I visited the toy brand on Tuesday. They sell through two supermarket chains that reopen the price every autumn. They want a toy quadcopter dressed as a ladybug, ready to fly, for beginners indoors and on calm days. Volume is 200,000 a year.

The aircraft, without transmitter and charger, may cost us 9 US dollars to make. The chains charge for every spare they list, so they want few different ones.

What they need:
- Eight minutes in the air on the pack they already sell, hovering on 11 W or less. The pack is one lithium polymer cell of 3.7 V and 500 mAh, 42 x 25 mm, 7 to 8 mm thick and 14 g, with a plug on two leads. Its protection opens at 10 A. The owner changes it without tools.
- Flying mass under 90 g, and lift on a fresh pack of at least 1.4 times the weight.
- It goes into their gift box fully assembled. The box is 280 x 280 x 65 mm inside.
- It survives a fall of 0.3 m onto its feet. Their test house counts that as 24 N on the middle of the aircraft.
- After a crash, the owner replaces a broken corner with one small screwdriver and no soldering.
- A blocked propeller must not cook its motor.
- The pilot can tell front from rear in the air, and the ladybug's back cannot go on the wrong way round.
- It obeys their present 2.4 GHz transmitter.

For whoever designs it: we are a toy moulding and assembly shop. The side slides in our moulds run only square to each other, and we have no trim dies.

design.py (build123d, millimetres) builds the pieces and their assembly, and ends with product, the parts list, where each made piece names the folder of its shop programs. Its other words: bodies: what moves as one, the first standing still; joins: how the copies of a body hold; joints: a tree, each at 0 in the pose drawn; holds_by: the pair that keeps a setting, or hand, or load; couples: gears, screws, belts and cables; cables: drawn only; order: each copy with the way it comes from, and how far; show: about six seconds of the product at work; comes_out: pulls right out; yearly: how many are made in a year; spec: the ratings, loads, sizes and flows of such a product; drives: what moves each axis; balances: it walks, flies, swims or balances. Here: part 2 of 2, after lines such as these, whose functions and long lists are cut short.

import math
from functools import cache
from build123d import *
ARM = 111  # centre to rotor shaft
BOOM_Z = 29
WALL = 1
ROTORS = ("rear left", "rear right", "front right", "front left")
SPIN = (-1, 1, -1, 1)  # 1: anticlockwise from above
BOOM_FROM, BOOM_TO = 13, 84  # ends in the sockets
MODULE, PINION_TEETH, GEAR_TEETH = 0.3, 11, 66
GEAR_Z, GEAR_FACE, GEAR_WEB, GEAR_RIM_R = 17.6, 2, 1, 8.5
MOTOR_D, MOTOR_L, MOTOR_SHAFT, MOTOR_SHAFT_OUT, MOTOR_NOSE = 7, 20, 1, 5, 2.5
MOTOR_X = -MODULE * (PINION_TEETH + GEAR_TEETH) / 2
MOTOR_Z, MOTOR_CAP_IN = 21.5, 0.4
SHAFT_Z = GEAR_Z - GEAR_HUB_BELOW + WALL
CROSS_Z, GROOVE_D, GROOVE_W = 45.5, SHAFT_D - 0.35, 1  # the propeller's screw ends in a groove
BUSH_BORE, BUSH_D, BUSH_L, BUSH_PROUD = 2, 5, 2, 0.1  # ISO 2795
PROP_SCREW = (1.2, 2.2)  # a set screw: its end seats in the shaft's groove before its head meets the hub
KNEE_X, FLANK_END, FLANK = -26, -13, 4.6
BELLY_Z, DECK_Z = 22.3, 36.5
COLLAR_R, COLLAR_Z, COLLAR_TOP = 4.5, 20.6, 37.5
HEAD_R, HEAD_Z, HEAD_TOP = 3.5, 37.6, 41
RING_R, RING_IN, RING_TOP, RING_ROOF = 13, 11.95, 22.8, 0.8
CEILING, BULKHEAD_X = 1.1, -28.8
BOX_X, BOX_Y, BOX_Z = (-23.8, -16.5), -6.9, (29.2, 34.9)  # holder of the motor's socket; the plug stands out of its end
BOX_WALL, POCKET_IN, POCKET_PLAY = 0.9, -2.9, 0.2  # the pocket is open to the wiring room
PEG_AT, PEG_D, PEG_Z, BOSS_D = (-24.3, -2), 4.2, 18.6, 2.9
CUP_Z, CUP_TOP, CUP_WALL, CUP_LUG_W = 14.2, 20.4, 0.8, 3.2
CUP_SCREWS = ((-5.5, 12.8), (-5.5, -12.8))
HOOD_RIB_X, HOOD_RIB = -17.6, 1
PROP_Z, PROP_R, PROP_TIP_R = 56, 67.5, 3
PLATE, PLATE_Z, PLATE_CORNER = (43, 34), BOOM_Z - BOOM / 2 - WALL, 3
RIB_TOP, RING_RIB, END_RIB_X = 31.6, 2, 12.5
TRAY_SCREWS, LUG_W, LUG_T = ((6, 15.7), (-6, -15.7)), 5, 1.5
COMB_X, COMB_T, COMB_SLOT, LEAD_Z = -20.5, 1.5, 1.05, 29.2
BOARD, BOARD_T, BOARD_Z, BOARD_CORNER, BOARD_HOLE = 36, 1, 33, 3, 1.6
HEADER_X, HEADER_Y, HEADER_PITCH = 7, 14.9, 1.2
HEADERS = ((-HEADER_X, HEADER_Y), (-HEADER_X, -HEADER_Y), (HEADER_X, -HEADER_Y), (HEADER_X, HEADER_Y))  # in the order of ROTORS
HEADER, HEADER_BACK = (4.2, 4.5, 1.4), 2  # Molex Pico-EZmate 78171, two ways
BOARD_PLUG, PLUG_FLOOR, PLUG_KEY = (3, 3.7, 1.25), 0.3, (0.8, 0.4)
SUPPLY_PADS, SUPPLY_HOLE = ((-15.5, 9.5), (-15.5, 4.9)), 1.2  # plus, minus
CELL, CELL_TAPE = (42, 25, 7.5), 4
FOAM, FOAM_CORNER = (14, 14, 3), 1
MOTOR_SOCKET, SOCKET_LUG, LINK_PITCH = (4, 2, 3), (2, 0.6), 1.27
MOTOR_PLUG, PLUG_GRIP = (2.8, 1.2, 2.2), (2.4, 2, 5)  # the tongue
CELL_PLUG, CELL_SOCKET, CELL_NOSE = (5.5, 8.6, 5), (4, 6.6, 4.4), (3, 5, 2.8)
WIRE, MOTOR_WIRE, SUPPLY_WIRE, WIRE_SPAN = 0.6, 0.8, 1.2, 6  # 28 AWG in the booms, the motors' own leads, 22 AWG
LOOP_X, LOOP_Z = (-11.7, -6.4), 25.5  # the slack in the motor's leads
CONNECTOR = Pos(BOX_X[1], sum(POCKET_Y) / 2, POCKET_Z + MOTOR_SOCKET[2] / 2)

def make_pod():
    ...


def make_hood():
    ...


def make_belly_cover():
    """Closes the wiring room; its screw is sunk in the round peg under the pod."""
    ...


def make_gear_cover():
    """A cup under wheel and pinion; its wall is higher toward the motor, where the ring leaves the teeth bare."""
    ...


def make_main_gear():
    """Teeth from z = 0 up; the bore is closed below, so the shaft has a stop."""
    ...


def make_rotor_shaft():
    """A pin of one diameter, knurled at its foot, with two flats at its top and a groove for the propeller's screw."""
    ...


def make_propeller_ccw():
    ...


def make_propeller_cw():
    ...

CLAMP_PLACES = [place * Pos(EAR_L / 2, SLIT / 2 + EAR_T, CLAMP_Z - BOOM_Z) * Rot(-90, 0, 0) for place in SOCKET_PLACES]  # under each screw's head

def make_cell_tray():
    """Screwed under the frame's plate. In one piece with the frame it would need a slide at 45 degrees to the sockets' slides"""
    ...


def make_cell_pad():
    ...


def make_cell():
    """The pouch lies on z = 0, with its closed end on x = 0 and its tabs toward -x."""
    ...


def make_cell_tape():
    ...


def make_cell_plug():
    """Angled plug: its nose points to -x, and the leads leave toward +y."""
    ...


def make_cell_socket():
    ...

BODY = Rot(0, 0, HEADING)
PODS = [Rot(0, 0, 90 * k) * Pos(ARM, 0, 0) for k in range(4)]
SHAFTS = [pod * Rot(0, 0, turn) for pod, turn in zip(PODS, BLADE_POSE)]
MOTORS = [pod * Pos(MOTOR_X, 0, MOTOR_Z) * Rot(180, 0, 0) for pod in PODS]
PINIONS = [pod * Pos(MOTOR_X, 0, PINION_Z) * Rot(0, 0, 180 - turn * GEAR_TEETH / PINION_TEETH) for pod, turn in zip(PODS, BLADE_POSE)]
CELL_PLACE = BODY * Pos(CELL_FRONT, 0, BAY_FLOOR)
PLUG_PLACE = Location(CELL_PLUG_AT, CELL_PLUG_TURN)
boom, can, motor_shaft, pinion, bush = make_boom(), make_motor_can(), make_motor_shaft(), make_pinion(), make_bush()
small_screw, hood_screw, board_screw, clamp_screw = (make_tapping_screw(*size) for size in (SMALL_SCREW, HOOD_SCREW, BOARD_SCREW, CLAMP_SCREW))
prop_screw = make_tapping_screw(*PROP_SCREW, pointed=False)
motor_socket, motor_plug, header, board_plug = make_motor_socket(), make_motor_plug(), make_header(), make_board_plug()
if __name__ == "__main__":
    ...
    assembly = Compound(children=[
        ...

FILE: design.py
        BODY * Pos(0, 0, PLATE_Z - FOAM[2]) * make_cell_pad(),  # Cell pad-1
        BODY * make_cell_tray(),  # Cell tray-1
        *[BODY * Pos(x, y, PLATE_Z - LUG_T) * Rot(180, 0, 0) * clamp_screw for x, y in TRAY_SCREWS],  # Tray screw
        CELL_PLACE * make_cell(),  # Cell-1
        CELL_PLACE * make_cell_tape(),  # Cell tape-1
        PLUG_PLACE * make_cell_plug(),  # Battery plug-1
        PLUG_PLACE * make_cell_socket(),  # Battery socket-1
        *[pod * Pos(BOOM_FROM - ARM, 0, BOOM_Z) * boom for pod in PODS],  # Boom
        *[BODY * place * clamp_screw for place in CLAMP_PLACES],  # Clamp screw
        *[pod * make_pod() for pod in PODS],  # Pod
        *[pod * make_hood() for pod in PODS],  # Motor hood
        *[pod * Pos(HOOD_RIB_X, 0, DECK_Z - CEILING) * Rot(180, 0, 0) * hood_screw for pod in PODS],  # Hood screw
        *[pod * make_belly_cover() for pod in PODS],  # Belly cover
        *[pod * Pos(*PEG_AT, BELLY_Z - WALL) * Rot(180, 0, 0) * small_screw for pod in PODS],  # Cover screw
        *[pod * make_gear_cover() for pod in PODS],  # Gear cover
        *[pod * Pos(x, y, CUP_Z) * Rot(180, 0, 0) * hood_screw for pod in PODS for x, y in CUP_SCREWS],  # Gear cover screw
        *[pod * CONNECTOR * motor_socket for pod in PODS],  # Motor socket
        *[pod * CONNECTOR * motor_plug for pod in PODS],  # Motor plug
        *[place * can for place in MOTORS[::2]],  # Motor can CW
        *[place * motor_shaft for place in MOTORS[::2]],  # Motor shaft CW
        *[place * pinion for place in PINIONS[::2]],  # Pinion CW
        *[place * can for place in MOTORS[1::2]],  # Motor can CCW
        *[place * motor_shaft for place in MOTORS[1::2]],  # Motor shaft CCW
        *[place * pinion for place in PINIONS[1::2]],  # Pinion CCW
        *[pod * Pos(0, 0, z) * bush for pod in PODS for z in (COLLAR_Z - BUSH_PROUD, HEAD_TOP + BUSH_PROUD - BUSH_L)],  # Bush
        *[place * Pos(0, 0, GEAR_Z) * make_main_gear() for place in SHAFTS],  # Main gear
        *[place * Pos(0, 0, SHAFT_Z) * make_rotor_shaft() for place in SHAFTS],  # Rotor shaft
        SHAFTS[0] * Pos(0, 0, PROP_Z) * make_propeller_cw(),  # Black propeller CW-1
        SHAFTS[1] * Pos(0, 0, PROP_Z) * make_propeller_ccw(),  # Black propeller CCW-1
        SHAFTS[2] * Pos(0, 0, PROP_Z) * make_propeller_cw(),  # Red propeller CW-1
        SHAFTS[3] * Pos(0, 0, PROP_Z) * make_propeller_ccw(),  # Red propeller CCW-1
        *[place * Pos(0, -GROOVE_D / 2 - PROP_SCREW[1], CROSS_Z) * Rot(90, 0, 0) * prop_screw for place in SHAFTS],  # Propeller screw
    ])

# ---------------------------------------------------------------- product

# Two motors of each hand, seen on the shaft's end with plus on the red or white lead. They stand shaft down and the stage reverses, so each rotor has its motor's hand
MOTOR_UNITS = {hand: f"coreless motor 7 x 20, shaft 1, 3.7 V, 48000 rpm, 1.0 ohm winding, {sense}, with fitted brass pinion, module 0.3, 11 teeth"
               for hand, sense in (("CW", "clockwise, red and blue leads"), ("CCW", "anticlockwise, white and black leads"))}
# The protection board and its thermistor lie under the cell's tape, so only two leads leave it
CELL_UNIT = "lithium polymer pouch cell 752540, 3.7 V, 500 mAh, 20C, with 10 A protection board, thermistor and leads"
HEADER_UNIT = "wire-to-board connector Molex Pico-EZmate 78171 and 78172, 2 ways, 1.2 mm, 3 A"
MOTOR_LINK = "flat wire-to-wire connector, keyed, 2 ways, 1.27 mm, turned pins as Mill-Max 850 and 851, 3 A"
CELL_LINK = "battery connector, keyed, 2 ways, 1 mm gold banana contacts as BT2.0, 9 A, 15 A in bursts"
BLACK = "black plastic"
RED = "#f5283c plastic"
PROPELLERS = ("Black propeller CW-1", "Black propeller CCW-1", "Red propeller CW-1", "Red propeller CCW-1")
ARMS = list(enumerate(ROTORS, 1))
RATIO = GEAR_TEETH / PINION_TEETH
ABOVE, BELOW = [0, 0, 1], [0, 0, -1]


def motor(part, n):
    """The copy of this part of the motor on arm n."""
    return f"{part} {'CW' if SPIN[n - 1] < 0 else 'CCW'}-{(n + 1) // 2}"


def at(place, *point):
    return [round(v, 3) for v in (place * Pos(*point)).position]


def way(place, *direction):
    return [round(a - b, 4) for a, b in zip((place * Pos(*direction)).position, place.position)]


def cable(d, colour, corners, start="frame"):
    """A wire from the body "start" through the corners, each rounded to three diameters, and straight between them."""
    points, radius = [Vector(p) for p in corners], 3 * d
    runs = [(b - a).normalized() for a, b in zip(points, points[1:])]
    stations = [(points[0], runs[0])]
    for corner, come, go in zip(points[1:], runs, runs[1:]):
        half = math.radians(come.get_angle(go)) / 2
        reach, middle = radius * math.tan(half), corner + (go - come).normalized() * radius * (1 / math.cos(half) - 1)
        last, first = stations[-1][0], corner - come * reach
        steps = math.ceil((first - last).length / WIRE_SPAN)
        stations += [(last + (first - last) * k / steps, come) for k in range(1, steps)]
        stations += [(first, come), (middle, (come + go).normalized()), (corner + go * reach, go)]
    stations.append((points[-1], runs[-1]))
    kept = [s for s, after in zip(stations[1:], stations[2:]) if (after[0] - s[0]).dot(s[1]) > d / 2 and (s[0] - points[0]).length > d / 2]
    through = [[start if k == 0 else "frame", [round(v, 3) for v in p], [round(v, 4) for v in t]] for k, (p, t) in enumerate((stations[0], *kept, stations[-1]))]
    return {"d": d, "finish": f"{colour} plastic", "through": through}


def boom_lead(k, side):
    """From the plug on the board, between board and ribs, down into the arm's channel, through the boom, to the socket in the pod.
    All four are alike: plus (side -1) runs from pin 1 to the socket's lower contact."""
    x, y = HEADERS[k]
    sx, sy, pod = math.copysign(1, x), math.copysign(1, y), PODS[k]
    outer = -side * sx * sy  # 1 for the wire further from the board's middle
    out, level, turn = HEADER_Y + HEADER[1] - HEADER_BACK, BOARD_Z + BOARD_T + PLUG_FLOOR + BOARD_PLUG[2] / 2, 3.6 + outer * 0.5
    pin, notch = x + sx * outer * HEADER_PITCH / 2, BOX_X[1] - MOTOR_SOCKET[0] - 3 * WIRE
    back, under = at(CONNECTOR, -MOTOR_SOCKET[0], 0, side * LINK_PITCH / 2), (BOARD_Z + RIB_TOP) / 2
    inboard = [(pin, sy * out, level), (pin, sy * (out + 2.8), level), (sx * turn, sy * (out + 2.8), under), (sx * turn, sy * turn, under),
               (sx * (turn + 1.9), sy * (turn + 1.9), BOOM_Z + outer * 0.4)]
    outboard = [(-ARM / 2, side * 0.45, BOOM_Z), (KNEE_X + 0.1, 0.2, BOOM_Z + side * 0.4), (notch, 0.4, back[2] - 0.2), (notch, back[1], back[2]), back]
    return [at(BODY, *p) for p in inboard] + [at(pod, *p) for p in outboard]


def motor_lead(k, side):
    """From the plug in the pod's pocket, in a loop down the flank, and under the hood to the motor's cap."""
    x, y, z = at(CONNECTOR, PLUG_GRIP[0], 0, side * LINK_PITCH / 2)
    shift, top = (MOTOR_WIRE + 0.1) * (1 + side) / 2, MOTOR_Z + MOTOR_L
    down, up, out, cap = LOOP_X[0] + shift, LOOP_X[1] + shift, y - 0.3 - shift, MOTOR_X + side * MOTOR_D / 5
    return [at(PODS[k], *p) for p in ((x, y, z), (down, y, z), (down, out, LOOP_Z), (up, out, LOOP_Z), (cap + 2, out, top + 1.4), (cap, 0.8, top - MOTOR_CAP_IN / 2))]


def cell_lead(side):
    tab = (-CELL[0], 4 - side * 2, CELL[2] / 2)
    return [at(CELL_PLACE, *tab), at(CELL_PLACE, tab[0] - 8 - side, *tab[1:]), at(PLUG_PLACE, 0, CELL_PLUG[1] / 2 + 4.5, side * 1.2), at(PLUG_PLACE, 0, CELL_PLUG[1] / 2, side * 1.2)]


def supply_lead(side, pad):
    x, y = 1 - CELL_PLUG[0] / 2 - CELL_SOCKET[0], CELL_SOCKET[1] / 2
    return [at(PLUG_PLACE, x, y, side * 1.2), at(PLUG_PLACE, x, y + 4.5, side * 1.2), at(BODY, COMB_X - 8, pad[1], LEAD_Z), at(BODY, *pad, LEAD_Z), at(BODY, *pad, BOARD_Z)]


def put(copies, source=None, travel=None):
    step = {"put": copies if isinstance(copies, list) else [copies]}
    return {**step, "from": source, "travel": travel} if source else step


def arm_steps(n):
    """One arm, built aside, pushed into the frame and clamped. Pod, boom and lead are one spare part."""
    pod = PODS[n - 1]
    return [
        {"group": f"arm {n}", "steps": [
            put(f"Pod-{n}"),
            put(f"Bush-{2 * n - 1}", BELOW, 25),
            put(f"Bush-{2 * n}", ABOVE, 8),
            put(f"Boom-{n}", way(pod, -1, 0, 0), 14),
            {"put": [f"Motor socket-{n}"], "path": [[0, 0, SOCKET_LUG[1] + POCKET_PLAY], way(pod, 0, -CONNECTOR.position.Y, 0), [0, 0, -BOX_Z[1]]]},
            put([motor(part, n) for part in ("Motor can", "Motor shaft", "Pinion")], ABOVE, 40),
            put(f"Motor hood-{n}", ABOVE, 22),
            put(f"Hood screw-{n}", BELOW, 40),
            {"put": [f"Motor plug-{n}"], "path": [way(pod, MOTOR_PLUG[0] + 0.5, 0, 0), way(pod, 0, -RING_R, 0)]},
            put(f"Belly cover-{n}", BELOW, 28),
            put(f"Cover screw-{n}", BELOW, 28)]},
        put(f"@arm {n}", way(pod, 1, 0, 0), 20),
        put(f"Clamp screw-{n}", way(BODY * CLAMP_PLACES[n - 1], 0, 0, 1), 8)]


def rotor_steps(n):
    """One gripper keeps the wheel up while the other puts on the propeller, and the screw follows at once."""
    return [
        {"group": f"spindle {n}", "steps": [put(f"Main gear-{n}"), put(f"Rotor shaft-{n}", ABOVE, 8)]},
        put(f"@spindle {n}", BELOW, 56),
        put(PROPELLERS[n - 1], ABOVE, 16),
        put(f"Propeller screw-{n}", way(SHAFTS[n - 1], 0, -1, 0), 8),
        put(f"Gear cover-{n}", BELOW, 28),
        put([f"Gear cover screw-{2 * n - 1}", f"Gear cover screw-{2 * n}"], BELOW, 28)]


product = {
    "name": "Ladybug toy quadcopter",
    "yearly": 200000,
    "pieces": {
        "Centre frame": {"folder": "centre_frame", "material": "ABS", "finish": BLACK},
        "Cell tray": {"folder": "cell_tray", "material": "ABS", "finish": BLACK},
        "Canopy": {"folder": "canopy", "material": "PVC", "finish": "#f8561c plastic"},
        "Flight board": {"folder": "flight_board", "material": "FR4", "finish": "green"},
        "Aerial": {"folder": "aerial", "material": "copper", "finish": "copper"},
        "Cell pad": {"folder": "cell_pad", "material": "foam", "finish": "black foam"},
        "Pod": {"folder": "pod", "material": "ABS", "finish": BLACK},
        "Motor hood": {"folder": "motor_hood", "material": "ABS", "finish": BLACK},
        "Belly cover": {"folder": "belly_cover", "material": "ABS", "finish": BLACK},
        "Gear cover": {"folder": "gear_cover", "material": "ABS", "finish": BLACK},
        "Main gear": {"folder": "main_gear", "material": "acetal (POM)", "finish": "white plastic"},
        "Rotor shaft": {"folder": "rotor_shaft", "material": "alloy steel 42CrMo4", "finish": "blackened steel"},
        "Red propeller CW": {"folder": "propeller_cw", "material": "PP", "finish": RED},
        "Red propeller CCW": {"folder": "propeller_ccw", "material": "PP", "finish": RED},
        "Black propeller CW": {"folder": "propeller_cw", "material": "PP", "finish": "#2c2d33 plastic"},
        "Black propeller CCW": {"folder": "propeller_ccw", "material": "PP", "finish": "#2c2d33 plastic"},
        "Boom": {"bought": "pultruded carbon fibre square tube 3 x 3, bore 2, 71 long", "material": "carbon fibre", "finish": BLACK, "grams": 0.55},
        **{f"{part} {hand}": {"bought": unit, "material": material, "finish": finish, "grams": grams} for hand, unit in MOTOR_UNITS.items() for part, material, finish, grams in (
            ("Motor can", "steel, nickel plated", "nickel", 3.31), ("Motor shaft", "stainless steel", "steel", 0.18), ("Pinion", "brass", "brass", 0.23))},
        "Bush": {"bought": "sintered bronze bush 2 x 5 x 2, oiled", "material": "sintered bronze", "finish": "bronze", "grams": 0.22},
        "Cell": {"bought": CELL_UNIT, "material": "cell in aluminium foil", "finish": "aluminium", "grams": 13},
        "Cell tape": {"bought": CELL_UNIT, "material": "polyimide tape over a board", "finish": "yellow", "grams": 0.8},
        "Battery plug": {"bought": CELL_LINK, "material": "PA6", "finish": BLACK, "grams": 0.4},
        "Battery socket": {"bought": CELL_LINK, "material": "PA6", "finish": BLACK, "grams": 0.2},
        "Board header": {"bought": HEADER_UNIT, "material": "PA6", "finish": "white plastic", "grams": 0.08},
        "Board plug": {"bought": HEADER_UNIT, "material": "PA6", "finish": "white plastic", "grams": 0.05},
        "Motor socket": {"bought": MOTOR_LINK, "material": "PA6", "finish": BLACK, "grams": 0.06},
        "Motor plug": {"bought": MOTOR_LINK, "material": "PA6", "finish": BLACK, "grams": 0.03},
        "Board screw": {"bought": "TAPPING 1.4x4"},
        "Hood screw": {"bought": "TAPPING 1.2x4"},
        "Cover screw": {"bought": "TAPPING 1.2x5"},
        "Gear cover screw": {"bought": "TAPPING 1.2x4"},
        "Clamp screw": {"bought": "TAPPING 1.4x5"},
        "Tray screw": {"bought": "TAPPING 1.4x5"},
        "Propeller screw": {"bought": "pan head tapping screw PB 1.2 x 2.2, flat end", "material": "steel, zinc plated", "finish": "zinc steel", "grams": 0.04,
                            "threads": [{"male": True, "d": PROP_SCREW[0], "pitch": -0.4, "from": [0, 0, 0], "to": [0, 0, -PROP_SCREW[1]]}]},
    },
    "bodies": {
        "frame": ["Centre frame-1"],
        **{f"{name} rotor": [f"Rotor shaft-{n}", f"Main gear-{n}", PROPELLERS[n - 1], f"Propeller screw-{n}"] for n, name in ARMS},
        **{f"{name} motor": [motor("Motor shaft", n), motor("Pinion", n)] for n, name in ARMS},
        "cell": ["Cell-1", "Cell tape-1"],
    },
    "joins": [
        ["Aerial-1", "Flight board-1", "solder"],
        ["Cell pad-1", "Centre frame-1", "glue"],
        ["Cell tape-1", "Cell-1", "glue"],
        *[join for n, _ in ARMS for join in (
            [f"Boom-{n}", "Centre frame-1", "clamp"],
            [f"Boom-{n}", f"Pod-{n}", "glue"],
            ["Canopy-1", f"Boom-{n}", "snap"],
            [f"Bush-{2 * n - 1}", f"Pod-{n}", "press"],
            [f"Bush-{2 * n}", f"Pod-{n}", "press"],
            [motor("Motor can", n), f"Pod-{n}", "press"],
            [f"Main gear-{n}", f"Rotor shaft-{n}", "press"],
            [f"Board header-{n}", "Flight board-1", "solder"])],
    ],
    "joints": [
        *[{"name": f"{name} rotor", "type": "hinge", "on": "frame", "moves": f"{name} rotor", "at": at(PODS[n - 1], 0, 0, HEAD_TOP), "axis": [0, 0, SPIN[n - 1]]} for n, name in ARMS],
        *[{"name": f"{name} motor", "type": "hinge", "on": "frame", "moves": f"{name} motor", "at": at(MOTORS[n - 1], 0, 0, 0), "axis": [0, 0, SPIN[n - 1]]} for n, name in ARMS],
        {"name": "cell", "type": "slide", "on": "frame", "moves": "cell", "at": at(CELL_PLACE, 0, 0, CELL[2] / 2), "axis": way(CELL_PLACE, -1, 0, 0),
         "range": [0, CELL[0]], "comes_out": True, "holds_by": ["Cell pad-1", "Cell-1"]},
    ],
    "couples": [{"follows": f"{name} motor", "drive": f"{name} rotor", "ratio": -RATIO, "between": [motor("Pinion", n), f"Main gear-{n}"]} for n, name in ARMS],
    # The motor gives 0.74 mN m an ampere, through 6 : 1 at 90 %. Hover: 3,900 rpm, 2.5 mN m, 0.73 A and 20.5 g a rotor;
    # full throttle, all four on a full cell: 4,900 rpm, 4 mN m, 1.1 A and 32 g. The peak is at 1.4 A, to which the controller holds each motor's mean current
    "drives": [{"joint": f"{name} rotor", "by": [motor("Motor can", n), motor("Motor shaft", n)], "rated": 0.004, "peak": 0.005, "speed": 30000, "brake": False} for n, name in ARMS],
    "balances": True,
    # Rails
    #   VBAT  3.7 V from the cell (0.15 ohm with its leads): 2.9 A in hover, 4.4 A at full throttle, and 9.3 A for a moment if all four motors start on a full cell;
    #         22 AWG leads to J1 through the battery connector (9 A, 15 A in bursts), which is the only switch; the cell's protection opens at 10 A
    #   +3V0  3.0 V from U4 on the board, 30 mA: controller U1, rate gyro U2 (I2C), 2.4 GHz receiver U3 (SPI) with the aerial, status LED
    # Motors: 1.0 ohm, with 0.2 ohm of switch, shunt, contacts and wire, so one that starts or is blocked draws pulses of 3.1 A from a full cell, 2.1 A rms. Each has a 5 A low-side MOSFET
    # with a flyback diode, a 20 milliohm shunt to an analogue input of U1, a 3 A header with plus on pin 1, a 28 AWG pair through the boom and a 3 A connector in the pod
    #   rear left Q1, R18 and J2; rear right Q2, R19 and J3; front right Q3, R20 and J4; front left Q4, R21 and J5
    # There is no brake, encoder, fan or stop button: resistors hold the gates low in reset, and the controller's program, which is no part of this design, stops the motors
    # at zero throttle, on loss of signal, and when a shunt has shown a blocked rotor for 0.3 s, in which the motor warms by 2 K. The connectors are drawn without their contacts
    "cables": [
        *[cable(d, colour, lead(k, side)) for k in range(4) for d, lead in ((WIRE, boom_lead), (MOTOR_WIRE, motor_lead))
          for side, colour in zip((-1, 1), ("red", "blue") if SPIN[k] < 0 else ("white", "black"))],  # plus, minus
        *[cable(SUPPLY_WIRE, colour, cell_lead(side), "cell") for side, colour in ((-1, "red"), (1, "black"))],
        *[cable(SUPPLY_WIRE, colour, supply_lead(side, pad)) for side, colour, pad in zip((-1, 1), ("red", "black"), SUPPLY_PADS)],
    ],
    "order": [
        put("Centre frame-1"),
        put("Cell pad-1", BELOW, 6),
        put("Cell tray-1", BELOW, 8),
        put(["Tray screw-1", "Tray screw-2"], BELOW, 16),
        *[step for n, _ in ARMS for step in arm_steps(n)],
        {"group": "board", "steps": [put("Flight board-1"), put([f"Board header-{n}" for n, _ in ARMS], ABOVE, 6), put("Aerial-1", ABOVE, 8)]},
        put("@board", ABOVE, 12),
        put([f"Board screw-{n}" for n, _ in ARMS], ABOVE, 14),
        put([f"Board plug-{n}" for n, _ in ARMS], ABOVE, 6),
        *[step for n, _ in ARMS for step in rotor_steps(n)],
        put("Canopy-1", ABOVE, 25),
        put(["Cell-1", "Cell tape-1"], way(CELL_PLACE, -1, 0, 0), 48),
        put("Battery socket-1", BELOW, 8),
        put("Battery plug-1", way(PLUG_PLACE, 1, 0, 0), 6),
    ],
    "show": [{"move": dict(zip([f"{name} rotor" for name in ROTORS], angles)), "seconds": 1.5, "steady": True}
             for angles in ((360, 360, 360, 360), (1440, 1440, 1080, 1080), (2520, 2160, 1800, 2160), (3240, 3240, 2520, 3240))],
    # The load is the centre's share of a fall from 0.3 m onto the four feet. It lasts a moment, and the canopy only rides on the booms
    "spec": {"grams": 82, "volts": 3.7, "watts": 11, "run_hours": 0.13, "size": [None, None, 56], "loads": [{"on": "Centre frame-1", "newtons": 24, "way": BELOW}]},
}
